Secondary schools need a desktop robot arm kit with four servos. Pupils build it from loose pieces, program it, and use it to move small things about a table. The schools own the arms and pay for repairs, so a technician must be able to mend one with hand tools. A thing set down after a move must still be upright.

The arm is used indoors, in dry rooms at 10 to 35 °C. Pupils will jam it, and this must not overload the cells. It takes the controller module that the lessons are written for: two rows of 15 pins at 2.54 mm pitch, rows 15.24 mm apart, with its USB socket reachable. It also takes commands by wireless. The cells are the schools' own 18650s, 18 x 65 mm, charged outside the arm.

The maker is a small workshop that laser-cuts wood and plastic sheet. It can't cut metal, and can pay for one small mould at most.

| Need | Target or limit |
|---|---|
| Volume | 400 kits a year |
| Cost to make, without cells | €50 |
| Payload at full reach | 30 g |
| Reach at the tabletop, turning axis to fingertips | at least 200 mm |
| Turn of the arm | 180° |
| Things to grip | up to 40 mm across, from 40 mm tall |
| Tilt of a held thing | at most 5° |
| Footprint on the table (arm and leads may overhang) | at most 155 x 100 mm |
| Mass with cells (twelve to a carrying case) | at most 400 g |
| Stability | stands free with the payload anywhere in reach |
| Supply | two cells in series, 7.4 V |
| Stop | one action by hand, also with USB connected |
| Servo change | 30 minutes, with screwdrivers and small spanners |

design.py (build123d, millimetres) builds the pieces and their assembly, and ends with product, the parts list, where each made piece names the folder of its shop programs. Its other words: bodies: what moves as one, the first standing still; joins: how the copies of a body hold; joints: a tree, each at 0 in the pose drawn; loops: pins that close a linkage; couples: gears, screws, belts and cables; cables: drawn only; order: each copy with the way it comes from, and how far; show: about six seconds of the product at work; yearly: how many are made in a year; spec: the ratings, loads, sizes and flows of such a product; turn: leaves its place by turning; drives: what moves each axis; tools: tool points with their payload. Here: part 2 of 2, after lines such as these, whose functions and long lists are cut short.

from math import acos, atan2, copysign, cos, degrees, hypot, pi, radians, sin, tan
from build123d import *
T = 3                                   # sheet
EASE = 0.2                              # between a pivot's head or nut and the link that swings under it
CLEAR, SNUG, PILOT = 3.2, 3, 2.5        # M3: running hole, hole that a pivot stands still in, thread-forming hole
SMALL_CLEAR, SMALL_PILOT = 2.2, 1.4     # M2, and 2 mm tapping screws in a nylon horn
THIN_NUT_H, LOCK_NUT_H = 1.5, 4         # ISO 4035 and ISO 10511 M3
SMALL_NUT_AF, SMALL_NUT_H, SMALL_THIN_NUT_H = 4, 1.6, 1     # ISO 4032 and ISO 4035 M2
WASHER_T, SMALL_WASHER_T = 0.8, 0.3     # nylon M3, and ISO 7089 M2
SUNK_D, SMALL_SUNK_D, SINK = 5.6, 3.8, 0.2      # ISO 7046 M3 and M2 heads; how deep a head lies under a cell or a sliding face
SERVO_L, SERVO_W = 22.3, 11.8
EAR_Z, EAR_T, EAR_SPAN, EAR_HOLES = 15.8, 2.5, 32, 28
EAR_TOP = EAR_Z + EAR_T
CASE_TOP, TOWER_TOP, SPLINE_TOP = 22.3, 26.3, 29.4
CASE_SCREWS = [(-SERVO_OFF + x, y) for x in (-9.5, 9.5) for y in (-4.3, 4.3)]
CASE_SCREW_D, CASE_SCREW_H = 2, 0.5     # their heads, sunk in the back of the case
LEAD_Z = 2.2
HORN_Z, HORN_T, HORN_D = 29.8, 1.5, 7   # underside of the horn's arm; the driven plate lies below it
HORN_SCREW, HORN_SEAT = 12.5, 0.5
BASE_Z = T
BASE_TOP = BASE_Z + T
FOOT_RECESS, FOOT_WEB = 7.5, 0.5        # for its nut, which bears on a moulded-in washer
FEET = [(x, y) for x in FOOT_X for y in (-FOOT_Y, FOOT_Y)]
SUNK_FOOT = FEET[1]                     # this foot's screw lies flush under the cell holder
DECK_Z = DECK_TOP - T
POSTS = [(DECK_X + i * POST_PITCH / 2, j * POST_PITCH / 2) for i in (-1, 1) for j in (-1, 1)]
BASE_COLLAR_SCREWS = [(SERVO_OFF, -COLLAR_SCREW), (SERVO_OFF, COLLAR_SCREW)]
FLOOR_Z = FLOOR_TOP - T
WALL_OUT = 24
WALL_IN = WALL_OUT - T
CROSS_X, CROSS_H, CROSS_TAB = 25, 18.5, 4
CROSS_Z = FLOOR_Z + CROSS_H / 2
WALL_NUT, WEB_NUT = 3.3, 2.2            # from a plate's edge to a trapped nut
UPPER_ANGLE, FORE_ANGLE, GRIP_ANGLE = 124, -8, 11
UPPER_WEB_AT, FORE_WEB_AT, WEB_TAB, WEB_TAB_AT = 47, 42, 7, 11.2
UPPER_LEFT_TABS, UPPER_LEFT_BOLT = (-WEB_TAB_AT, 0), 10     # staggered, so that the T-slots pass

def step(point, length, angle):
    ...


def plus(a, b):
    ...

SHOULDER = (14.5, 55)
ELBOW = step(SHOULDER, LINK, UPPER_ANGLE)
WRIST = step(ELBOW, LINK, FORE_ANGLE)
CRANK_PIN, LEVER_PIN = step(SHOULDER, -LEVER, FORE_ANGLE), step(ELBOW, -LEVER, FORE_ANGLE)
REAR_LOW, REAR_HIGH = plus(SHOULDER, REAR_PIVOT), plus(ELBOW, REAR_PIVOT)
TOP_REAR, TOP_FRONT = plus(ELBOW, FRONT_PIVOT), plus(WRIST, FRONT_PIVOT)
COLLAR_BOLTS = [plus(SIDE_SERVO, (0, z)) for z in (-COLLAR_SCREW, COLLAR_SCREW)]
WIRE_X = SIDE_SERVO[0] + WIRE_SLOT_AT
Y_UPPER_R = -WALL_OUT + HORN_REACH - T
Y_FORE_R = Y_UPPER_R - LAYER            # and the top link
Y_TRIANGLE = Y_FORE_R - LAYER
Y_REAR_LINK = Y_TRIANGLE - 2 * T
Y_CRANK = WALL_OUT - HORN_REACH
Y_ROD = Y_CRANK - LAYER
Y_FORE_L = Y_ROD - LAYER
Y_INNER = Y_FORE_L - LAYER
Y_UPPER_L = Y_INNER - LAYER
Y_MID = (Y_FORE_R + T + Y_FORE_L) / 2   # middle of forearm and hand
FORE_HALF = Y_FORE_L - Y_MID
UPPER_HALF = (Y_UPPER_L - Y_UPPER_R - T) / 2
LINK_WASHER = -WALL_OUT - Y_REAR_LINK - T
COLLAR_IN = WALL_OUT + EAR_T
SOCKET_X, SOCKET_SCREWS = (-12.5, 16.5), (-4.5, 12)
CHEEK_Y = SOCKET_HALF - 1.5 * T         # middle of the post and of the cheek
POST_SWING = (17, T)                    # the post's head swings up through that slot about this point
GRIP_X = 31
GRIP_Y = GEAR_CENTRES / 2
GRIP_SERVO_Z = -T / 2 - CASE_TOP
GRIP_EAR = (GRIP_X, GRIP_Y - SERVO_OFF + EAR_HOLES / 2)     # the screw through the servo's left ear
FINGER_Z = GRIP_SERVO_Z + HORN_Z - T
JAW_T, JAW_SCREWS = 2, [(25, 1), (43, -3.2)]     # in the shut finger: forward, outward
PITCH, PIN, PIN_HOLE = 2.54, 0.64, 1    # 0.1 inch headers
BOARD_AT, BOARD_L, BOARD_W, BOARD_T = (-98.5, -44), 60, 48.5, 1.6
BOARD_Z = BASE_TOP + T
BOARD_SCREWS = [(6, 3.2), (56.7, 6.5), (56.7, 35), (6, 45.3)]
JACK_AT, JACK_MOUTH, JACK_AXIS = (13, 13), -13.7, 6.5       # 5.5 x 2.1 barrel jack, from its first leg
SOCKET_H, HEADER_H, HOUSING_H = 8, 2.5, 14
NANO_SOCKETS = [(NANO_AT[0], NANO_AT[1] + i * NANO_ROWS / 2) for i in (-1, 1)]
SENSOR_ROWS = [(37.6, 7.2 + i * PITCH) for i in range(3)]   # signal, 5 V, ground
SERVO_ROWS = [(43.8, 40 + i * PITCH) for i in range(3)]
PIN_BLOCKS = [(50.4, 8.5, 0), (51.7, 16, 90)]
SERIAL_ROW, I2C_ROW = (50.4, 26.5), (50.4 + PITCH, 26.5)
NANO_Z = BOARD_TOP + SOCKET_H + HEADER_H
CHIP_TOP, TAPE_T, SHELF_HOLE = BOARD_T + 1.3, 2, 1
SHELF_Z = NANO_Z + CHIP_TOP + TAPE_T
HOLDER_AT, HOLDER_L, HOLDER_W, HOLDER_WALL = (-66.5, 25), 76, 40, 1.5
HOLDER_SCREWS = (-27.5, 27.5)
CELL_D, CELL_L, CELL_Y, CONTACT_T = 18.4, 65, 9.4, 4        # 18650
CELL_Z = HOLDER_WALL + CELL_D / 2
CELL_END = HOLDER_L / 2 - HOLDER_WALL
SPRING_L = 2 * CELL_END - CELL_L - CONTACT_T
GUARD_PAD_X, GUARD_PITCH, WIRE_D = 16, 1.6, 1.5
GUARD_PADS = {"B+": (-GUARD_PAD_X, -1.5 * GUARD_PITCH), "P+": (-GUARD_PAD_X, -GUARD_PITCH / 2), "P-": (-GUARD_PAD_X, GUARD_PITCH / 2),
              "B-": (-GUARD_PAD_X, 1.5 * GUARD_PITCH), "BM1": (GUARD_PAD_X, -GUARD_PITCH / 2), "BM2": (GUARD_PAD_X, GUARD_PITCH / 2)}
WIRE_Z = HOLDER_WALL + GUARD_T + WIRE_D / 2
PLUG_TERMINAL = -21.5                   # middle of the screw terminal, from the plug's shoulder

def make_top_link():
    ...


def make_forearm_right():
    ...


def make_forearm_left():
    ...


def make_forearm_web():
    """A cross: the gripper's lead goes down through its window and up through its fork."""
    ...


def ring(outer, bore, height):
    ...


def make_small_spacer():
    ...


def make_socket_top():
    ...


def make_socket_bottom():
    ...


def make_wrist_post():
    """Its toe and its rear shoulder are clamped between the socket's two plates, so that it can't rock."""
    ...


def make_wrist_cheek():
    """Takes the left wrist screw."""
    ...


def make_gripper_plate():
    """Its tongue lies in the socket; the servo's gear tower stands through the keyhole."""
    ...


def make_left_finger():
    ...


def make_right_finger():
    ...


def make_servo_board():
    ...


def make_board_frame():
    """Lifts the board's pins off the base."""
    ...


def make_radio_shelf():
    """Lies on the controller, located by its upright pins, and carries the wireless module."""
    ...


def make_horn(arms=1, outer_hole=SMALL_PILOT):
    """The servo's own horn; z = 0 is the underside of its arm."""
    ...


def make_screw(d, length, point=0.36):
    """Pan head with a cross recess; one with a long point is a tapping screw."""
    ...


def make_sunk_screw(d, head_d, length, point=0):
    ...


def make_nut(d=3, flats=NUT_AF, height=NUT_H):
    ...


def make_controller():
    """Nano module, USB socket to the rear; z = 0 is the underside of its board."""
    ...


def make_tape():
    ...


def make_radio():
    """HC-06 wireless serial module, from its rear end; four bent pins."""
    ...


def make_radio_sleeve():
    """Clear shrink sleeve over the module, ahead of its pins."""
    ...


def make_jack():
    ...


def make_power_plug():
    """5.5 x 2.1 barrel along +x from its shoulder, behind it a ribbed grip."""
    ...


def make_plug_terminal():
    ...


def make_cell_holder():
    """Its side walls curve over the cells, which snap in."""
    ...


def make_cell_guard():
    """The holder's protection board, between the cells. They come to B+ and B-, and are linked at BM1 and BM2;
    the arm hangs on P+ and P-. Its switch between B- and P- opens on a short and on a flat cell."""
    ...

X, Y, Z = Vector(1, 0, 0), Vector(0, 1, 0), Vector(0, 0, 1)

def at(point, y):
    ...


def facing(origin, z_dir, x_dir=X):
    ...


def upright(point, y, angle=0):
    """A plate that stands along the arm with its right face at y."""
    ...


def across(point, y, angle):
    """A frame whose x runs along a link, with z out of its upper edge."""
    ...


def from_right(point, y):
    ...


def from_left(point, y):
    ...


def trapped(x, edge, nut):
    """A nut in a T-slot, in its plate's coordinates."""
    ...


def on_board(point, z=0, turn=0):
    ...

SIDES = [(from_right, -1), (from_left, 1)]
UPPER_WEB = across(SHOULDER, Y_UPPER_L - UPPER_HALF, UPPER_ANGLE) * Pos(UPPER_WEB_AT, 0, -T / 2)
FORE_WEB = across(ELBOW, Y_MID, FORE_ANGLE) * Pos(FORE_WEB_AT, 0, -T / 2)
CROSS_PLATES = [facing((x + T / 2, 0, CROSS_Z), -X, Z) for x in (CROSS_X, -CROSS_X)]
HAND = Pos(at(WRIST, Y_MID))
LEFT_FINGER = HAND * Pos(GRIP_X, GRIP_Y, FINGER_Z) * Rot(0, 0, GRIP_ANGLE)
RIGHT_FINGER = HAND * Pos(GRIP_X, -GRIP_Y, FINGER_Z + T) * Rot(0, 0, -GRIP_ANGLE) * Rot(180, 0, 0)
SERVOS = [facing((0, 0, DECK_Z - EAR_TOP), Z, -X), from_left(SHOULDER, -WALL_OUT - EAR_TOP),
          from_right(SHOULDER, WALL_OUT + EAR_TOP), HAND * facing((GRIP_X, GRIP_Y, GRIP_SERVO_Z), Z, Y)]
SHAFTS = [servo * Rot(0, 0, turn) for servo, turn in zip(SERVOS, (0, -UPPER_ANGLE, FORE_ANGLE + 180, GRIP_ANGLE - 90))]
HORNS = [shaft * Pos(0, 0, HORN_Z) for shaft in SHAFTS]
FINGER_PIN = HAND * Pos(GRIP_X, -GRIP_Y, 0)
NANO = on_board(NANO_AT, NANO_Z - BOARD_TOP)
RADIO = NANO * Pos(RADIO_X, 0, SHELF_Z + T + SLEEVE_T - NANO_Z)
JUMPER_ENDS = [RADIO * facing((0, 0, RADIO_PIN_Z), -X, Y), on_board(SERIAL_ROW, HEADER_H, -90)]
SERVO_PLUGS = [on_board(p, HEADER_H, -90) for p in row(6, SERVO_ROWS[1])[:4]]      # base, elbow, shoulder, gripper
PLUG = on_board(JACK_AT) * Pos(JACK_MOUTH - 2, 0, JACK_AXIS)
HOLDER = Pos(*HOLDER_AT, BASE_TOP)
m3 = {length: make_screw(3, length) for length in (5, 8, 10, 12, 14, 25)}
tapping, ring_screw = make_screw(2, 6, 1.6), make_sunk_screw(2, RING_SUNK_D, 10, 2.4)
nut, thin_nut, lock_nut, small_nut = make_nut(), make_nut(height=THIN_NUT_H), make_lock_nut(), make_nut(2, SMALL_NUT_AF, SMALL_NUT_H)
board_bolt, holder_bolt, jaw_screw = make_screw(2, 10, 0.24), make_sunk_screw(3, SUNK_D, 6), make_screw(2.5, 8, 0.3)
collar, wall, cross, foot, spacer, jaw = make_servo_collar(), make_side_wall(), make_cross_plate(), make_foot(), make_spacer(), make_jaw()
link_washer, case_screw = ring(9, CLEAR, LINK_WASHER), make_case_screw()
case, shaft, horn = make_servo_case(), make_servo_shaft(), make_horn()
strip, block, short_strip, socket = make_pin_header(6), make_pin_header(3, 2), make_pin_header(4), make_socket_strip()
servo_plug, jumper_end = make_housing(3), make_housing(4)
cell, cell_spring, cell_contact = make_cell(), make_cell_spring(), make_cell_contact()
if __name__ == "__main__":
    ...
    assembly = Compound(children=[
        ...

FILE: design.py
        upright(TOP_REAR, Y_FORE_R, FORE_ANGLE) * make_top_link(),  # Top link-1
        upright(ELBOW, Y_FORE_R, FORE_ANGLE) * make_forearm_right(),  # Forearm right-1
        upright(ELBOW, Y_FORE_L, FORE_ANGLE) * make_forearm_left(),  # Forearm left-1
        FORE_WEB * make_forearm_web(),  # Forearm web-1
        upright(REAR_HIGH, Y_TRIANGLE - T) * spacer,  # Spacer-1
        upright(ELBOW, Y_INNER) * spacer,  # Spacer-2
        upright(TOP_FRONT, Y_UPPER_R) * make_small_spacer(),  # Small spacer-1
        HAND * Pos(0, 0, T / 2) * make_socket_top(),  # Socket top-1
        HAND * Pos(0, 0, -1.5 * T) * make_socket_bottom(),  # Socket bottom-1
        upright(WRIST, Y_MID - CHEEK_Y - T / 2) * make_wrist_post(),  # Wrist post-1
        upright(WRIST, Y_MID + CHEEK_Y - T / 2) * make_wrist_cheek(),  # Wrist cheek-1
        HAND * Pos(0, 0, -T / 2) * make_gripper_plate(),  # Gripper plate-1
        LEFT_FINGER * make_left_finger(),  # Left finger-1
        RIGHT_FINGER * make_right_finger(),  # Right finger-1
        *[place * Pos(0, 0, z) * jaw for place in (LEFT_FINGER, RIGHT_FINGER) for z in (-JAW_T, T)],  # Jaw

        *[servo * case for servo in SERVOS],  # Servo case
        *[servo * facing((*p, CASE_SCREW_H), -Z) * case_screw for servo in SERVOS for p in CASE_SCREWS],  # Case screw
        *[place * shaft for place in SHAFTS],  # Servo shaft
        HORNS[0] * make_horn(2),  # Double horn-1
        *[place * horn for place in HORNS[1:3]],  # Horn
        HORNS[3] * make_horn(outer_hole=SMALL_CLEAR),  # Finger horn-1
        *[place * Pos(0, 0, HORN_SEAT) * tapping for place in HORNS],  # Horn screw
        # Each driven plate is drawn up to its horn: the screws run free in the board, and hold in the nylon or in a nut
        *[HORNS[0] * facing((x, 0, SINK - 2 * T), -Z) * ring_screw for x in (-HORN_SCREW, HORN_SCREW)],  # Sunk screw 2x10
        *[place * facing((HORN_SCREW, 0, -T), -Z) * tapping for place in HORNS[1:3]],  # Tapping screw 2x6
        HORNS[3] * Pos(HORN_SCREW, 0, HORN_T + SMALL_WASHER_T) * make_screw(2, 6, 0.24),  # Bolt M2x6-1
        HORNS[3] * Pos(HORN_SCREW, 0, HORN_T) * ring(5, SMALL_CLEAR, SMALL_WASHER_T),  # Small washer-1
        HORNS[3] * Pos(HORN_SCREW, 0, -T - SMALL_THIN_NUT_H) * make_nut(2, SMALL_NUT_AF, SMALL_THIN_NUT_H),  # Small thin nut-1
        HAND * Pos(*GRIP_EAR, T / 2) * make_sunk_screw(2, SMALL_SUNK_D, 12),  # Sunk bolt M2x12-1
        HAND * Pos(*GRIP_EAR, GRIP_SERVO_Z + EAR_TOP) * ring(4.5, SMALL_CLEAR, CASE_TOP - EAR_TOP),  # Ear spacer-1
        HAND * Pos(*GRIP_EAR, GRIP_SERVO_Z + EAR_Z - SMALL_NUT_H) * small_nut,  # Small nut-1
        *[LEFT_FINGER * Pos(*p, T + JAW_T) * jaw_screw for p in JAW_SCREWS],  # Jaw screw
        *[RIGHT_FINGER * facing((*p, -JAW_T), -Z) * jaw_screw for p in JAW_SCREWS],  # Jaw screw

        *[Pos(*p, BASE_TOP) * m3[5] for p in FEET if p != SUNK_FOOT],  # Bolt M3x5
        Pos(*SUNK_FOOT, BASE_TOP) * make_sunk_screw(3, SUNK_D, 5),  # Sunk bolt M3x5-1
        *[HOLDER * Pos(x, 0, HOLDER_WALL - SINK) * holder_bolt for x in HOLDER_SCREWS],  # Sunk bolt M3x6
        *[Pos(*p, BASE_Z - FOOT_WEB - THIN_NUT_H) * thin_nut for p in FEET],  # Thin nut
        *[HOLDER * Pos(x, 0, -T - THIN_NUT_H) * thin_nut for x in HOLDER_SCREWS],  # Thin nut
        *[on_board(p) * board_bolt for p in BOARD_SCREWS],  # Bolt M2x10
        *[Pos(*plus(BOARD_AT, p), BASE_Z - SMALL_NUT_H) * small_nut for p in BOARD_SCREWS],  # Small nut
        *[facing((*p, BASE_Z), -Z) * m3[25] for p in POSTS],  # Screw M3x25
        *[Pos(*p, BASE_TOP) * nut for p in POSTS],  # Nut
        *[facing((*p, DECK_Z - EAR_T - T), -Z) * m3[10] for p in BASE_COLLAR_SCREWS],  # Screw M3x10
        *[from_right((x, CROSS_Z), -WALL_OUT) * m3[10] for x in (CROSS_X, -CROSS_X)],  # Bolt M3x10
        *[from_left((x, CROSS_Z), WALL_OUT) * m3[10] for x in (CROSS_X, -CROSS_X)],  # Bolt M3x10
        *[place * trapped(0, edge, WALL_NUT) * nut for place in CROSS_PLATES for edge in (-WALL_IN, WALL_IN)],  # Nut
        from_right(step(SHOULDER, UPPER_WEB_AT, UPPER_ANGLE), Y_UPPER_R) * m3[8],  # Bolt M3x8-1
        from_left(step(SHOULDER, UPPER_WEB_AT + UPPER_LEFT_BOLT, UPPER_ANGLE), Y_UPPER_L + T) * m3[8],  # Bolt M3x8-2
        UPPER_WEB * trapped(0, -UPPER_HALF, WEB_NUT) * nut,  # Nut-9
        UPPER_WEB * trapped(UPPER_LEFT_BOLT, UPPER_HALF, WEB_NUT) * nut,  # Nut-10
        from_right(step(ELBOW, FORE_WEB_AT, FORE_ANGLE), Y_FORE_R) * m3[8],  # Bolt M3x8-3
        from_left(step(ELBOW, FORE_WEB_AT, FORE_ANGLE), Y_FORE_L + T) * m3[8],  # Bolt M3x8-4
        *[FORE_WEB * trapped(0, edge, WEB_NUT) * nut for edge in (-FORE_HALF, FORE_HALF)],  # Nut
        *[side(p, s * (COLLAR_IN + T)) * m3[10] for side, s in SIDES for p in COLLAR_BOLTS],  # Bolt M3x10
        *[side(p, s * (WALL_IN - THIN_NUT_H)) * thin_nut for side, s in SIDES for p in COLLAR_BOLTS],  # Thin nut
        *[HAND * Pos(x, 0, 1.5 * T) * m3[10] for x in SOCKET_SCREWS],  # Screw M3x10

        # Pivots whose end play is set by a lock nut on the hidden side
        from_left(SHOULDER, Y_INNER + T + EASE) * m3[12],  # Bolt M3x12-1
        from_right(SHOULDER, Y_UPPER_L) * lock_nut,  # Lock nut-1
        from_right(REAR_LOW, Y_REAR_LINK - EASE) * m3[12],  # Bolt M3x12-2
        from_left(REAR_LOW, -WALL_IN) * lock_nut,  # Lock nut-2
        from_right(ELBOW, Y_TRIANGLE - EASE) * m3[14],  # Bolt M3x14-1
        from_left(ELBOW, Y_UPPER_R + T) * lock_nut,  # Lock nut-3
        from_right(ELBOW, Y_UPPER_L) * m3[14],  # Bolt M3x14-2
        from_left(ELBOW, Y_FORE_L + T + EASE) * lock_nut,  # Lock nut-4
        from_right(REAR_HIGH, Y_REAR_LINK - EASE) * m3[14],  # Bolt M3x14-3
        from_left(REAR_HIGH, Y_TRIANGLE + T) * lock_nut,  # Lock nut-5
        from_right(TOP_FRONT, Y_FORE_R - EASE) * m3[14],  # Bolt M3x14-4
        from_left(TOP_FRONT, Y_MID - CHEEK_Y + T / 2) * lock_nut,  # Lock nut-6
        # Pivots that stand in the thread which they form, through the whole sheet: run in, then eased; the board grips them
        from_right(CRANK_PIN, Y_ROD - EASE) * m3[8],  # Screw M3x8-1
        from_left(LEVER_PIN, Y_ROD + T + EASE + LINK_WASHER) * m3[8],  # Screw M3x8-2
        from_left(TOP_REAR, Y_FORE_R + T + EASE + LINK_WASHER) * m3[8],  # Screw M3x8-3
        from_right(WRIST, Y_FORE_R - EASE) * m3[10],  # Screw M3x10-5
        from_left(WRIST, Y_FORE_L + T + EASE) * m3[10],  # Screw M3x10-6
        from_right(REAR_LOW, -WALL_OUT) * link_washer,  # Link washer-1
        from_left(LEVER_PIN, Y_ROD + T + EASE) * link_washer,  # Link washer-2
        from_left(TOP_REAR, Y_FORE_R + T + EASE) * link_washer,  # Link washer-3
        # The right finger rides on a nut, which is jammed down on the plate and so braces and locks its pivot
        FINGER_PIN * Pos(0, 0, FINGER_Z + T + EASE + WASHER_T) * m3[8],  # Finger screw-1
        FINGER_PIN * Pos(0, 0, FINGER_Z + T + EASE) * ring(6, CLEAR, WASHER_T),  # Finger washer-1
        FINGER_PIN * Pos(0, 0, T / 2) * thin_nut,  # Thin nut-11

        Pos(*BOARD_AT, BASE_TOP) * make_board_frame(),  # Board frame-1
        Pos(*BOARD_AT, BOARD_Z) * make_servo_board(),  # Servo board-1
        on_board(JACK_AT) * make_jack(),  # Power jack-1
        *[on_board(p) * socket for p in NANO_SOCKETS],  # Socket strip
        *[on_board(rows[0]) * strip for rows in (SENSOR_ROWS, SERVO_ROWS)],  # Signal pins
        *[on_board(rows[1]) * strip for rows in (SENSOR_ROWS, SERVO_ROWS)],  # Supply pins
        *[on_board(rows[2]) * strip for rows in (SENSOR_ROWS, SERVO_ROWS)],  # Ground pins
        *[on_board((x, y), turn=turn) * block for x, y, turn in PIN_BLOCKS],  # Pin block
        *[on_board(p, turn=90) * short_strip for p in (SERIAL_ROW, I2C_ROW)],  # Bus pins
        NANO * make_controller(),  # Controller-1
        NANO * Pos(-4, 0, CHIP_TOP) * make_tape(),  # Foam tape-1
        NANO * Pos(0, 0, SHELF_Z - NANO_Z) * make_radio_shelf(),  # Radio shelf-1
        RADIO * make_radio(),  # Radio-1
        RADIO * make_radio_sleeve(),  # Radio sleeve-1
        *[place * jumper_end for place in JUMPER_ENDS],  # Jumper plug
        *[place * servo_plug for place in SERVO_PLUGS],  # Servo plug
        PLUG * make_power_plug(),  # Power plug-1
        PLUG * Pos(PLUG_TERMINAL, 0, 0) * make_plug_terminal(),  # Plug terminal-1
        HOLDER * make_cell_holder(),  # Cell holder-1
        HOLDER * Pos(0, 0, HOLDER_WALL) * make_cell_guard(),  # Cell guard-1
        *[HOLDER * facing((s * CELL_END, -s * CELL_Y, CELL_Z), X * -s, Y) * cell_spring for s in (1, -1)],  # Cell spring
        *[HOLDER * facing((-s * CELL_END, -s * CELL_Y, CELL_Z), X * s, Y) * cell_contact for s in (1, -1)],  # Cell contact
        *[HOLDER * facing((s * (CELL_END - SPRING_L), -s * CELL_Y, CELL_Z), X * -s, Y) * cell for s in (1, -1)],  # Cell
    ])


# ================================================================ product
RED, BLACK, WHITE = "#e60a0a paint", "#1e2020 paint", "#f2f2f0 paint"


def cut(name, finish, material="MDF", folder=None):
    return {name: {"folder": folder or name.lower().replace(" ", "_"), "material": material, "finish": finish}}


def bought(name, what, finish, material, grams, **more):
    return {name: {"bought": what, "finish": finish, "material": material, "grams": grams, **more}}


def screw(name, what, d, length, *runs, head=2):
    """runs: pitch, start and end of each stretch of thread; a negative pitch forms its own mate. The head weighs as head x d of shank."""
    threads = [{"male": True, "d": d, "pitch": p, "from": [0, 0, -a], "to": [0, 0, -b]} for p, a, b in runs if b > a]
    return bought(name, what, "zinc steel", "steel", round(0.0055 * d * d * (length + head * d), 2), threads=threads)


def forming(length, plain=0, name=None):
    """A plain machine screw with full thread to its end, which forms its mate in a pilot hole; a nut runs on its plain length."""
    return screw(name or f"Screw M3x{length}", f"pan head machine screw M3x{length}, cross recess", 3, length, (0.5, 0, plain), (-0.5, plain, length))


def sunk(d, pitch, length):
    return screw(f"Sunk bolt M{d}x{length}", f"ISO 7046 M{d}x{length} countersunk screw", d, length, (pitch, d / 2, length), head=0.5)


def copies(name, *numbers):
    return [f"{name}-{n}" for n in numbers or (1,)]


def ones(*names):
    return [f"{name}-1" for name in names]


def hinge(name, on, moves, point, axis=-Y, **more):
    return {"name": name, "type": "hinge", "on": on, "moves": moves, "at": list(point), "axis": list(axis), **more}


def servo_drive(joint, n):
    """Stall torque and no-load speed at 4.8 V; a third of the stall torque may be held for good."""
    return {"joint": joint, "by": [f"Servo case-{n}", f"Servo shaft-{n}"], "rated": 0.06, "peak": 0.18, "speed": 500, "brake": False}


def put(names, way=None, travel=30):
    names = [names] if isinstance(names, str) else names
    return {"put": names, "from": list(way), "travel": travel} if way is not None else {"put": names}


def group(name, way, travel, *steps):
    return [{"group": name, "steps": list(steps)}, put("@" + name, way, travel)]


def servo_case(n):
    return [f"Servo case-{n}"] + copies("Case screw", *range(4 * n - 3, 4 * n + 1))


def servo_unit(n):
    return servo_case(n) + [f"Servo shaft-{n}"]


def spot(place, *point):
    return (place * Pos(*point)).position


def lead(colours, d, *stations):
    """Wires side by side. A station: body, point, the way across the wires, and their pitch if it isn't d."""
    points, wires = [Vector(s[1]) for s in stations], []
    for n, colour in enumerate(colours):
        through = []
        for i, (body, _, side, *pitch) in enumerate(stations):
            way = ((points[min(i + 1, len(points) - 1)] - points[i]).normalized() if i + 1 < len(points) else Vector()) + \
                  ((points[i] - points[i - 1]).normalized() if i else Vector())
            way = way.normalized()
            side = (side - way * side.dot(way)).normalized() * (pitch[0] if pitch else d)
            through.append([body, list(points[i] + side * (n - (len(colours) - 1) / 2)), list(way)])
        wires.append({"d": d, "finish": colour, "through": through})
    return wires


def loose(side, *points):
    return [("base", p, side) for p in points]


def into(plug, side):
    return [("base", spot(plug, 0, 0, HOUSING_H + z), side, PITCH) for z in (1, -2)]


def side_servo_lead(s):
    """Round under the servo, and in through the slot of collar and wall; s is -1 on the right."""
    y, z, x = s * (WALL_OUT + EAR_TOP - LEAD_Z), SHOULDER[1], SHOULDER[0] + SERVO_W / 2
    return [("turret", (x - 1, y, z), Z), ("turret", (x + 0.5, y, z), Z), ("turret", (x + 5, y, z - 4.5), X),
            ("turret", (x, y, z - 9), -Z), ("turret", (0, y, z - 9), -Z), ("turret", (WIRE_X + 2, s * 37, z - 4.5), -Z),
            ("turret", (WIRE_X, s * 30.5, z), -Z), ("turret", (WIRE_X, s * 25, z), -Z), ("turret", (WIRE_X - 0.7, s * 20.7, z), -Z),
            ("turret", (WIRE_X - 5, s * 18.7, z), -Z)]


def to_guard(pad):
    """In through the holder's end wall, and along its floor to a pad of the protection board."""
    x, y = GUARD_PADS[pad]
    return [spot(HOLDER, copysign(along, x), y, WIRE_Z) for along in (HOLDER_L / 2 + 0.5, CELL_END - 3, GUARD_PAD_X)]


def cell_lead(colour, pad, y):
    """From the eyelet at y, round outside the end wall, to that pad."""
    x, pad_y = GUARD_PADS[pad]
    turn = [(0.2, y, CELL_Z), (2, y, CELL_Z), (7, (y + pad_y) / 2, (CELL_Z + WIRE_Z) / 2)]
    return lead([colour], WIRE_D, *loose(Y, *[spot(HOLDER, copysign(CELL_END + out, x), *yz) for out, *yz in turn], *to_guard(pad)))


FORE, UPPER = across(ELBOW, Y_MID, FORE_ANGLE), across(SHOULDER, Y_UPPER_L - UPPER_HALF, UPPER_ANGLE)
SERVO_WIRES = ["#5a2c14 plastic", "#e8400c plastic", "#f7b500 plastic"]      # ground, 5 V, signal
TERMINAL = PLUG * Pos(PLUG_TERMINAL, 0, -1)
SERVO = "micro servo SG90, 4.8 to 6 V, 1 A stalled, 0.18 N m"
CELL_HOLDER = "holder for two 18650 cells in series, with leads and 2S protection board, 5 A"
RADIO_MODULE = "HC-06 wireless serial module in a clear sleeve, 5 V 40 mA"
BARREL_PLUG = "barrel plug 5.5 x 2.1 with screw terminal, 5 A"

product = {
    "name": "Four-servo desktop robot arm kit",
    "yearly": 400,
    "pieces": {
        **cut("Base plate", RED), **cut("Bearing plate", WHITE),
        **cut("Bearing disc", "black plastic", "acetal (POM)"), **cut("Bearing shim", "white plastic", "PTFE"),
        **cut("Bearing ring", BLACK), **cut("Base collar", BLACK), **cut("Servo collar", RED),
        **cut("Turret floor", BLACK), **cut("Right wall", RED, folder="side_wall"), **cut("Left wall", BLACK, folder="side_wall"),
        **cut("Front plate", RED, folder="cross_plate"), **cut("Rear plate", BLACK, folder="cross_plate"), **cut("Inner wall", BLACK),
        **cut("Upper arm right", RED), **cut("Upper arm left", BLACK), **cut("Upper arm web", BLACK),
        **cut("Crank", BLACK), **cut("Push rod", BLACK), **cut("Rear link", RED), **cut("Triangle", RED), **cut("Top link", RED),
        **cut("Forearm right", RED), **cut("Forearm left", BLACK), **cut("Forearm web", RED),
        **cut("Spacer", BLACK), **cut("Small spacer", BLACK), **cut("Socket top", RED), **cut("Socket bottom", BLACK),
        **cut("Wrist post", RED), **cut("Wrist cheek", BLACK), **cut("Gripper plate", WHITE),
        **cut("Left finger", BLACK), **cut("Right finger", BLACK), **cut("Jaw", "#ffd400 plastic", "TPU"),
        **cut("Board frame", "#0a3fd0 plastic", "acrylic"), **cut("Radio shelf", RED), **cut("Servo board", "#12389c plastic", "FR4"),
        **bought("Servo case", SERVO, "#1c1e20 plastic", "ABS", 8.5), **bought("Servo shaft", SERVO, "white plastic", "acetal (POM)", 0.5),
        **bought("Case screw", SERVO, "nickel", "steel", 0.01),
        **bought("Horn", "single-arm servo horn, 4.8 spline", "white plastic", "PA6", 0.3),
        **bought("Double horn", "double-arm servo horn, 4.8 spline", "white plastic", "PA6", 0.4),
        **bought("Finger horn", "single-arm servo horn, 4.8 spline, outer hole 2.2", "white plastic", "PA6", 0.3),
        "Horn screw": {"bought": "TAPPING 2x6"}, "Tapping screw 2x6": {"bought": "TAPPING 2x6"}, "Sunk screw 2x10": {"bought": "WOOD 2x10"},
        "Nut": {"bought": "ISO4032 M3"}, "Thin nut": {"bought": "ISO4035 M3"}, "Lock nut": {"bought": "ISO10511 M3"},
        "Small nut": {"bought": "ISO4032 M2"}, "Small thin nut": {"bought": "ISO4035 M2"}, "Small washer": {"bought": "ISO7089 M2"},
        **{f"Bolt M2x{n}": {"bought": f"ISO7045 M2x{n}"} for n in (6, 10)},
        **{f"Bolt M3x{n}": {"bought": f"ISO7045 M3x{n}"} for n in (5, 8, 10, 12, 14)},
        **sunk(3, 0.5, 5), **sunk(3, 0.5, 6), **sunk(2, 0.4, 12), **forming(8), **forming(10), **forming(25, plain=DECK_Z - BASE_Z),
        **forming(8, plain=FINGER_Z + T / 2 + EASE + WASHER_T, name="Finger screw"),
        **screw("Jaw screw", "M2.5x8 thread-forming wafer head screw", 2.5, 8, (-0.45, 0, 8)),
        **bought("Foot", "screw-on rubber foot 11 x 3, recessed, with steel washer", "black rubber", "rubber", 0.25),
        **bought("Link washer", "nylon washer 3.2 x 9 x 1", "black plastic", "PA6", 0.06),
        **bought("Finger washer", "nylon washer 3.2 x 6 x 0.8", "black plastic", "PA6", 0.02),
        **bought("Ear spacer", "nylon spacer 2.2 x 4.5 x 4", "black plastic", "PA6", 0.05),
        **bought("Power jack", "barrel jack 5.5 x 2.1 for boards, 5 A", "#1c1e20 plastic", "PBT-GF30", 1.5),
        **bought("Socket strip", "socket strip 1 x 15, 2.54 pitch, 3 A", "#1c1e20 plastic", "PBT-GF30", 1.2),
        **bought("Signal pins", "pin header 1 x 6, 2.54 pitch, 3 A, yellow", "#f5dc1e plastic", "PBT-GF30", 0.4),
        **bought("Supply pins", "pin header 1 x 6, 2.54 pitch, 3 A, red", "#d81818 plastic", "PBT-GF30", 0.4),
        **bought("Ground pins", "pin header 1 x 6, 2.54 pitch, 3 A, black", "#1c1e20 plastic", "PBT-GF30", 0.4),
        **bought("Pin block", "pin header 2 x 3, 2.54 pitch, 3 A, yellow", "#f5dc1e plastic", "PBT-GF30", 0.4),
        **bought("Bus pins", "pin header 1 x 4, 2.54 pitch, 3 A, yellow", "#f5dc1e plastic", "PBT-GF30", 0.3),
        **bought("Controller", "Nano controller module with micro USB socket, 6 to 12 V", "#14264e plastic", "FR4", 7),
        **bought("Foam tape", "double-sided foam tape 12 x 12 x 2", "#303030 plastic", "foam", 0.05),
        **bought("Radio", RADIO_MODULE, "#7c88c4 plastic", "FR4", 3.2), **bought("Radio sleeve", RADIO_MODULE, "clear", "PVC", 0.3),
        **bought("Jumper plug", "crimp plug 1 x 4, 2.54 pitch, 3 A", "#2a2c2e plastic", "PA6", 0.6),
        **bought("Servo plug", "servo lead plug 1 x 3, 2.54 pitch, 3 A", "#1c1e20 plastic", "PA6", 0.5),
        **bought("Power plug", BARREL_PLUG, "#2a2c2e plastic", "PVC", 3.5),
        **bought("Plug terminal", BARREL_PLUG, "#22b478 plastic", "PA6", 1.5),
        **bought("Cell holder", CELL_HOLDER, "#141616 plastic", "ABS", 12),
        **bought("Cell guard", CELL_HOLDER, "#14502a plastic", "FR4", 1),
        **bought("Cell spring", CELL_HOLDER, "nickel", "spring steel", 0.4),
        **bought("Cell contact", CELL_HOLDER, "nickel", "steel", 0.4),
        "Cell": {"bought": "CELL 18650", "finish": "#1450e6 plastic", "grams": 45},
    },
    "bodies": {
        "base": ones("Base plate"),
        "turret": ones("Turret floor", "Bearing ring", "Right wall", "Left wall", "Front plate", "Rear plate", "Inner wall", "Servo shaft",
                       "Double horn", "Horn screw", "Link washer") + copies("Sunk screw 2x10", 1, 2) + copies("Servo collar", 1, 2)
        + servo_case(2) + servo_case(3) + copies("Bolt M3x10", *range(1, 9)) + copies("Nut", 5, 6, 7, 8) + copies("Thin nut", 7, 8, 9, 10)
        + ["Bolt M3x12-2", "Lock nut-2"],
        "upper arm": ones("Upper arm right", "Upper arm left", "Upper arm web", "Horn", "Tapping screw 2x6", "Bolt M3x12")
        + ["Servo shaft-2", "Horn screw-2", "Spacer-2"] + copies("Bolt M3x8", 1, 2) + copies("Nut", 9, 10)
        + copies("Bolt M3x14", 1, 2) + copies("Lock nut", 1, 3, 4),
        "crank": ["Crank-1", "Servo shaft-3", "Horn-2", "Horn screw-3", "Tapping screw 2x6-2", "Screw M3x8-1"],
        "push rod": ["Push rod-1"],
        "forearm": ones("Forearm right", "Forearm left", "Forearm web") + ["Screw M3x8-2", "Link washer-2"]
        + copies("Bolt M3x8", 3, 4) + copies("Nut", 11, 12),
        "rear link": ["Rear link-1"],
        "triangle": ["Triangle-1", "Spacer-1", "Bolt M3x14-3", "Lock nut-5", "Screw M3x8-3", "Link washer-3"],
        "top link": ["Top link-1"],
        "hand": ones("Socket top", "Socket bottom", "Wrist post", "Wrist cheek", "Gripper plate", "Small spacer", "Finger screw", "Finger washer",
                     "Ear spacer", "Sunk bolt M2x12", "Small nut") + servo_case(4) + ["Thin nut-11", "Bolt M3x14-4", "Lock nut-6"]
        + copies("Screw M3x10", 3, 4, 5, 6),
        "left finger": ones("Left finger", "Finger horn", "Bolt M2x6", "Small washer", "Small thin nut") + ["Servo shaft-4", "Horn screw-4"]
        + copies("Jaw", 1, 2) + copies("Jaw screw", 1, 2),
        "right finger": ["Right finger-1"] + copies("Jaw", 3, 4) + copies("Jaw screw", 3, 4),
    },
    "joins": [
        *[[part, "Servo board-1", "solder"] for part in ["Power jack-1"] + [
            c for name in ("Socket strip", "Signal pins", "Supply pins", "Ground pins", "Pin block", "Bus pins") for c in copies(name, 1, 2)]],
        *[["Controller-1", strip, "press"] for strip in copies("Socket strip", 1, 2)],
        *[[plug, f"{strip} pins-2", "press"] for plug in copies("Servo plug", 1, 2, 3, 4) for strip in ("Signal", "Supply", "Ground")],
        ["Jumper plug-1", "Radio-1", "press"], ["Jumper plug-2", "Bus pins-1", "press"], ["Power plug-1", "Power jack-1", "press"],
        # The wireless module is stuck down with thin tape, which isn't drawn
        ["Foam tape-1", "Controller-1", "glue"], ["Radio shelf-1", "Foam tape-1", "glue"], ["Radio sleeve-1", "Radio shelf-1", "glue"],
        *[[cell, "Cell holder-1", "snap"] for cell in copies("Cell", 1, 2)], ["Cell guard-1", "Cell holder-1", "glue"],
    ],
    "joints": [
        hinge("base", "base", "turret", (0, 0, FLOOR_Z), Z, range=[-90, 90]),
        # The two ranges aren't independent: the controller must keep the upper arm 28 to 138 degrees above the forearm's direction,
        # and the fingertips within 215 of the base axis. Below 30 degrees the upper arm would overload its servo in steady holding
        hinge("shoulder", "turret", "upper arm", at(SHOULDER, Y_UPPER_R), range=[30 - UPPER_ANGLE, 130 - UPPER_ANGLE]),
        hinge("elbow", "turret", "crank", at(SHOULDER, Y_CRANK), range=[-70 - FORE_ANGLE, 20 - FORE_ANGLE], after={"shoulder": 65 - UPPER_ANGLE}),
        hinge("crank pin", "crank", "push rod", at(CRANK_PIN, Y_ROD)),
        hinge("elbow pin", "upper arm", "forearm", at(ELBOW, Y_MID)),
        hinge("rear link pin", "turret", "rear link", at(REAR_LOW, Y_REAR_LINK)),
        hinge("triangle pin", "upper arm", "triangle", at(ELBOW, Y_TRIANGLE)),
        hinge("top link pin", "triangle", "top link", at(TOP_REAR, Y_FORE_R)),
        hinge("wrist", "forearm", "hand", at(WRIST, Y_MID)),
        hinge("gripper", "hand", "left finger", LEFT_FINGER.position, Z, range=[-GRIP_ANGLE, 45 - GRIP_ANGLE]),
        hinge("finger pin", "hand", "right finger", RIGHT_FINGER.position, Z),
    ],
    "loops": [
        {"between": ["push rod", "forearm"], "at": list(at(LEVER_PIN, Y_ROD)), "axis": list(Y)},
        {"between": ["rear link", "triangle"], "at": list(at(REAR_HIGH, Y_REAR_LINK + T)), "axis": list(Y)},
        {"between": ["top link", "hand"], "at": list(at(TOP_FRONT, Y_FORE_R + T)), "axis": list(Y)},
    ],
    "couples": [{"follows": "finger pin", "drive": "gripper", "ratio": -1, "between": ["Right finger-1", "Left finger-1"]}],
    "drives": [servo_drive(joint, n) for n, joint in enumerate(("base", "shoulder", "elbow", "gripper"), 1)],
    # Standing free, it carries the payload with the fingertips up to 215 from the base axis, which the controller keeps to.
    # For fast swings it is screwed to the bench through the slot ahead of the board and the hole behind it.
    "tools": [{"on": "Gripper plate-1", "at": list(spot(HAND, GRIP_X + JAW_SCREWS[1][0], 0, FINGER_Z + T / 2)), "payload_kg": 0.03}],

    # Supply: two 18650 cells in series, 7.4 V, 2 A at the peak. Both ends and the middle of the pack go to the protection board only;
    # the red and black leads run from its P+ and P- to the barrel plug. Pulling that stops the arm.
    # Servo rail: 5 V from the board's step-down converter, behind a 4 A fuse. Four stalled servos would draw 4 A,
    # so the converter's adjustable current limit is set to 2 A, and lower for cells that can't give 2 A.
    # Logic rail: 5 V, 0.1 A, from the controller's own regulator; it feeds the wireless module by the four-wire jumper.
    # A diode ahead of that regulator keeps a USB lead from feeding the servo rail.
    # Each servo holds its motor, driver and potentiometer; its three-wire lead brings ground, 5 V and the pulse:
    # base from D11, elbow from D10, shoulder from D9, gripper from D6. There are no brakes, fans or other sensors.
    # The cells are charged outside the arm. To load a sketch, the jumper is pulled off the wireless module, which shares the serial port.
    # A servo's lead is 250 long; the gripper's has an extension of 150 and is drawn as one with it
    "cables": [
        *lead(SERVO_WIRES, 1.2, *loose(-Y, spot(SERVOS[0], SERVO_W / 2 - 1, 0, LEAD_Z), (-8, 0, 8.4), (-15, -2, 9.5), (-25, -8, 9.5)),
              *loose(-X - Y, (-32, -13, 8.2)), *loose(-Y, (-37.5, -12, 14), (-42, -9.5, 24), (-50, -7, 33), (-63, -3, 37), (-75, 0, 27), (-92, 0, 16)),
              *loose(-Y, (-106, 2, 13.5), (-113, 5, 23), (-102, 8, 39), (-87, 9, 50), (-72, 5, 46), (-63, 0, 38)), *into(SERVO_PLUGS[0], -Y)),
        *lead(SERVO_WIRES, 1.2, *side_servo_lead(1), ("turret", (-24, 18, 55), -Z), ("turret", (-32, 13, 54), -Z),
              *loose(-Z, (-46, 24, 54), (-63, 30, 52)), *loose(-Z - Y, (-75, 13, 51)), *loose(-Y, (-70, -1, 46), (-62, -2, 38)), *into(SERVO_PLUGS[1], -Y)),
        *lead(SERVO_WIRES, 1.2, *side_servo_lead(-1), ("turret", (-24, -16, 58), -Z), ("turret", (-36, -15, 70), -Z - Y),
              *loose(-Z - Y, (-64, -11, 79)), *loose(-Y, (-82, -6, 64), (-75, -2, 44), (-61, -1, 38)), *into(SERVO_PLUGS[2], -Y)),
        *lead(SERVO_WIRES, 1.2, *[("hand", spot(SERVOS[3], SERVO_W / 2 + x, 0, LEAD_Z), -X) for x in (-1, 1)],
              ("hand", spot(HAND, GRIP_X - 5, GRIP_Y + 11, -19), -Z), ("hand", spot(HAND, 20, 12, -14), -Y),
              ("hand", spot(HAND, 10, 2, -10), -Y), ("hand", spot(HAND, -10, 0, -7.5), -Y), ("hand", spot(HAND, -15.5, 0, -1), -Y),
              *[("forearm", spot(FORE, x, 0, z), -Y) for x, z in ((60, 5.5), (53, 0), (FORE_WEB_AT, -4.5), (34, 0), (24, 5), (11, -1))],
              *[("upper arm", spot(UPPER, x, 0, z), -Y) for x, z in ((67, -4.5), (UPPER_WEB_AT, -4.5), (28, -4), (14, 5))],
              ("turret", (-10, -6, 57), -Y), ("turret", (-31, -3, 56), -Y),
              *loose(-Y, (-58, 0, 87), (-87, 0, 60), (-72, 0, 47), (-56, -0.5, 38)), *into(SERVO_PLUGS[3], -Y)),
        *lead(["#5a3c96 plastic", "#8c8c90 plastic", "white plastic", "black plastic"], 1.4, *reversed(into(JUMPER_ENDS[0], Y)),
              *loose(Y, *[(x, NANO.position.Y, z) for x, z in ((-119, 29), (-114, 20), (-100, 18), (-62, 18), (-54, 21.3), (-52.5, 34))]),
              *into(JUMPER_ENDS[1], Y)),
        *cell_lead("#d81818 plastic", "B+", -CELL_Y), *cell_lead("black plastic", "B-", CELL_Y),
        *cell_lead("black plastic", "BM1", -CELL_Y), *cell_lead("black plastic", "BM2", CELL_Y),
        *lead(["#d81818 plastic"], WIRE_D, *loose(Z, *to_guard("P+")[::-1], (-114, 23, 10), (-128, 15, 13), (-150, 6, 9),
              (-164, -9, 4), (-152, -21, 6), *[spot(TERMINAL, x, 2.5, 0) for x in (-7, -1)])),
        *lead(["black plastic"], WIRE_D, *loose(Z, *to_guard("P-")[::-1], (-114, 25.5, 10), (-128, 22, 12), (-150, 10, 11),
              (-163, -7, 7), (-150, -23, 7), *[spot(TERMINAL, x, -2.5, 0) for x in (-7, -1)])),
    ],
    "order": [
        put("Base plate-1"), put(copies("Bolt M3x5", 1, 2, 3) + ["Sunk bolt M3x5-1"], Z), put(copies("Foot", 1, 2, 3, 4), -Z),
        put(copies("Thin nut", 1, 2, 3, 4), -Z), put(copies("Screw M3x25", 1, 2, 3, 4), -Z), put(copies("Nut", 1, 2, 3, 4), Z),
        # The electrics come first: each servo is plugged in and driven to mid travel before its horn goes on,
        # with the turret straight ahead, the upper arm 75 degrees up, the forearm 25 down and the fingers half open.
        put("Board frame-1", Z, 12),
        *group("servo board", Z, 12, put("Servo board-1"), put("Power jack-1", Z),
               *[put(copies(name, 1, 2), Z) for name in ("Socket strip", "Signal pins", "Supply pins", "Ground pins", "Pin block")],
               put("Bus pins-1", Z), put("Bus pins-2", Z)),
        put(copies("Bolt M2x10", 1, 2, 3, 4), Z, 15), put(copies("Small nut", 2, 3, 4, 5), -Z), put("Controller-1", Z, 15),
        put(ones("Cell holder", "Cell guard") + copies("Cell spring", 1, 2) + copies("Cell contact", 1, 2), Z, 30),
        put(copies("Sunk bolt M3x6", 1, 2), Z, 20), put(copies("Thin nut", 5, 6), -Z), put(copies("Cell", 1, 2), Z, 20),
        put(ones("Power plug", "Plug terminal"), -X, 15),
        *[put(plug, Z, 15) for plug in copies("Servo plug", 1, 2, 3, 4)],
        # The long screws are turned into the bearing plate until it lies level, and only then are their nuts drawn down
        *group("base bearing", Z, 40, put("Bearing plate-1"), put(servo_unit(1), -Z), put("Base collar-1", -Z), put("Bearing disc-1", Z),
               put(copies("Screw M3x10", 1, 2), -Z)),
        put("Bearing shim-1", Z),
        *group("floor", Z, 20, put("Turret floor-1"), put("Double horn-1", Z), put("Bearing ring-1", -Z), put(copies("Sunk screw 2x10", 1, 2), -Z)),
        put("Horn screw-1", Z),
        # The arm is laid up from left to right, and every spacer and washer is slipped over its screw.
        *group("turret core", Z, 40, put("Upper arm web-1"), put(copies("Nut", 9, 10), at(step((0, 0), 1, UPPER_ANGLE + 90), 0), 10),
               put("Upper arm left-1", Y), put("Bolt M3x8-2", Y),
               put("Bolt M3x14-2", -Y), put("Spacer-2", Y), put("Forearm left-1", Y), put("Lock nut-4", Y),
               put("Inner wall-1", Y), put("Bolt M3x12-1", Y), put("Lock nut-1", -Y),
               put("Front plate-1", X), put("Rear plate-1", -X), put(copies("Nut", 5, 6), X), put(copies("Nut", 7, 8), -X)),
        *group("left side", Y, 40, put("Crank-1"), put("Horn-2", -Y), put("Tapping screw 2x6-2", Y), put("Push rod-1", -Y), put("Screw M3x8-1", -Y),
               *group("left wall", Y, 30, put("Left wall-1"), put(servo_unit(3), Y), put("Servo collar-2", Y),
                      put(copies("Bolt M3x10", 7, 8), Y), put(copies("Thin nut", 9, 10), -Y)),
               put("Horn screw-3", -Y)),
        put(copies("Bolt M3x10", 3, 4), Y),
        *group("lever pin", Y, 30, put("Screw M3x8-2"), put("Link washer-2", -Y)),
        *group("right side", -Y, 40, put("Upper arm right-1"), put("Horn-1", Y), put("Tapping screw 2x6-1", -Y),
               *group("right wall", -Y, 30, put("Right wall-1"), put(servo_unit(2), -Y), put("Servo collar-1", -Y),
                      put(copies("Bolt M3x10", 5, 6), -Y), put(copies("Thin nut", 7, 8), Y)),
               put("Horn screw-2", Y)),
        put(copies("Bolt M3x10", 1, 2) + ["Bolt M3x8-1"], -Y),
        *group("forearm web", -Y, 30, put("Forearm web-1"), put(copies("Nut", 11, 12), at(step((0, 0), 1, FORE_ANGLE + 90), 0), 10)),
        put("Bolt M3x8-4", Y),
        *group("hand", -Y, 40, put("Socket top-1"),
               {**put("Wrist post-1", -Z), "turn": {"at": list(at(plus(WRIST, POST_SWING), Y_MID)), "axis": list(-Y), "angle": 90}},
               put("Wrist cheek-1", -Z),
               *group("gripper", -Z, 30, put("Gripper plate-1"), put("Sunk bolt M2x12-1", Z), put("Ear spacer-1", -Z), put(servo_unit(4), -Z),
                      put("Small nut-1", -Z),
                      *group("left finger", Z, 20, put("Left finger-1"), put("Finger horn-1", Z),
                             *group("horn bolt", Z, 20, put("Bolt M2x6-1"), put("Small washer-1", -Z)), put("Small thin nut-1", -Z),
                             put("Jaw-1", -Z), put("Jaw-2", Z), put(copies("Jaw screw", 1, 2), Z)),
                      put("Horn screw-4", Z),
                      *group("right finger", Z, 20, put("Right finger-1"), put("Jaw-3", Z), put("Jaw-4", -Z), put(copies("Jaw screw", 3, 4), Z),
                             *group("finger pin", Z, 20, put("Finger screw-1"), put("Finger washer-1", -Z)), put("Thin nut-11", -Z))),
               put("Socket bottom-1", -Z), put(copies("Screw M3x10", 3, 4), Z)),
        put("Screw M3x10-6", Y), put("Forearm right-1", -Y), put(["Bolt M3x8-3", "Screw M3x10-5"], -Y),
        *group("triangle", -Y, 30, put("Triangle-1"), put("Top link-1", Y),
               *group("top link pin", Y, 30, put("Screw M3x8-3"), put("Link washer-3", -Y)), put("Bolt M3x14-4", -Y), put("Small spacer-1", Y)),
        put("Bolt M3x14-1", -Y), {"put": ["Lock nut-3"], "path": [[0, 5, 0], [0, 0, 30]]}, put("Lock nut-6", Y, 10),
        *group("rear link", -Y, 30, put("Rear link-1"), put(["Bolt M3x12-2", "Bolt M3x14-3"], -Y), put(["Spacer-1", "Link washer-1"], Y)),
        put(copies("Lock nut", 2, 5), Y, 15),
        put("Foam tape-1", Z, 10), put("Radio shelf-1", Z, 10), put(ones("Radio", "Radio sleeve"), Z, 10),
        put("Jumper plug-1", -X, 15), put("Jumper plug-2", Z, 15),
    ],
    "show": [
        {"move": {"base": -50, "shoulder": -45, "gripper": 30}, "seconds": 1},
        {"move": {"shoulder": -92, "elbow": -42}, "seconds": 0.9},
        {"move": {"gripper": -4}, "seconds": 0.4},
        {"move": {"shoulder": -40, "elbow": 10}, "seconds": 0.8},
        {"move": {"base": 50}, "seconds": 1},
        {"move": {"shoulder": -92, "elbow": -42}, "seconds": 0.8},
        {"move": {"gripper": 30}, "seconds": 0.4},
        {"move": {"base": 0, "shoulder": 0, "elbow": 0, "gripper": 0}, "seconds": 1.1},
    ],
    "spec": {"grams": 360, "volts": 7.4},
}
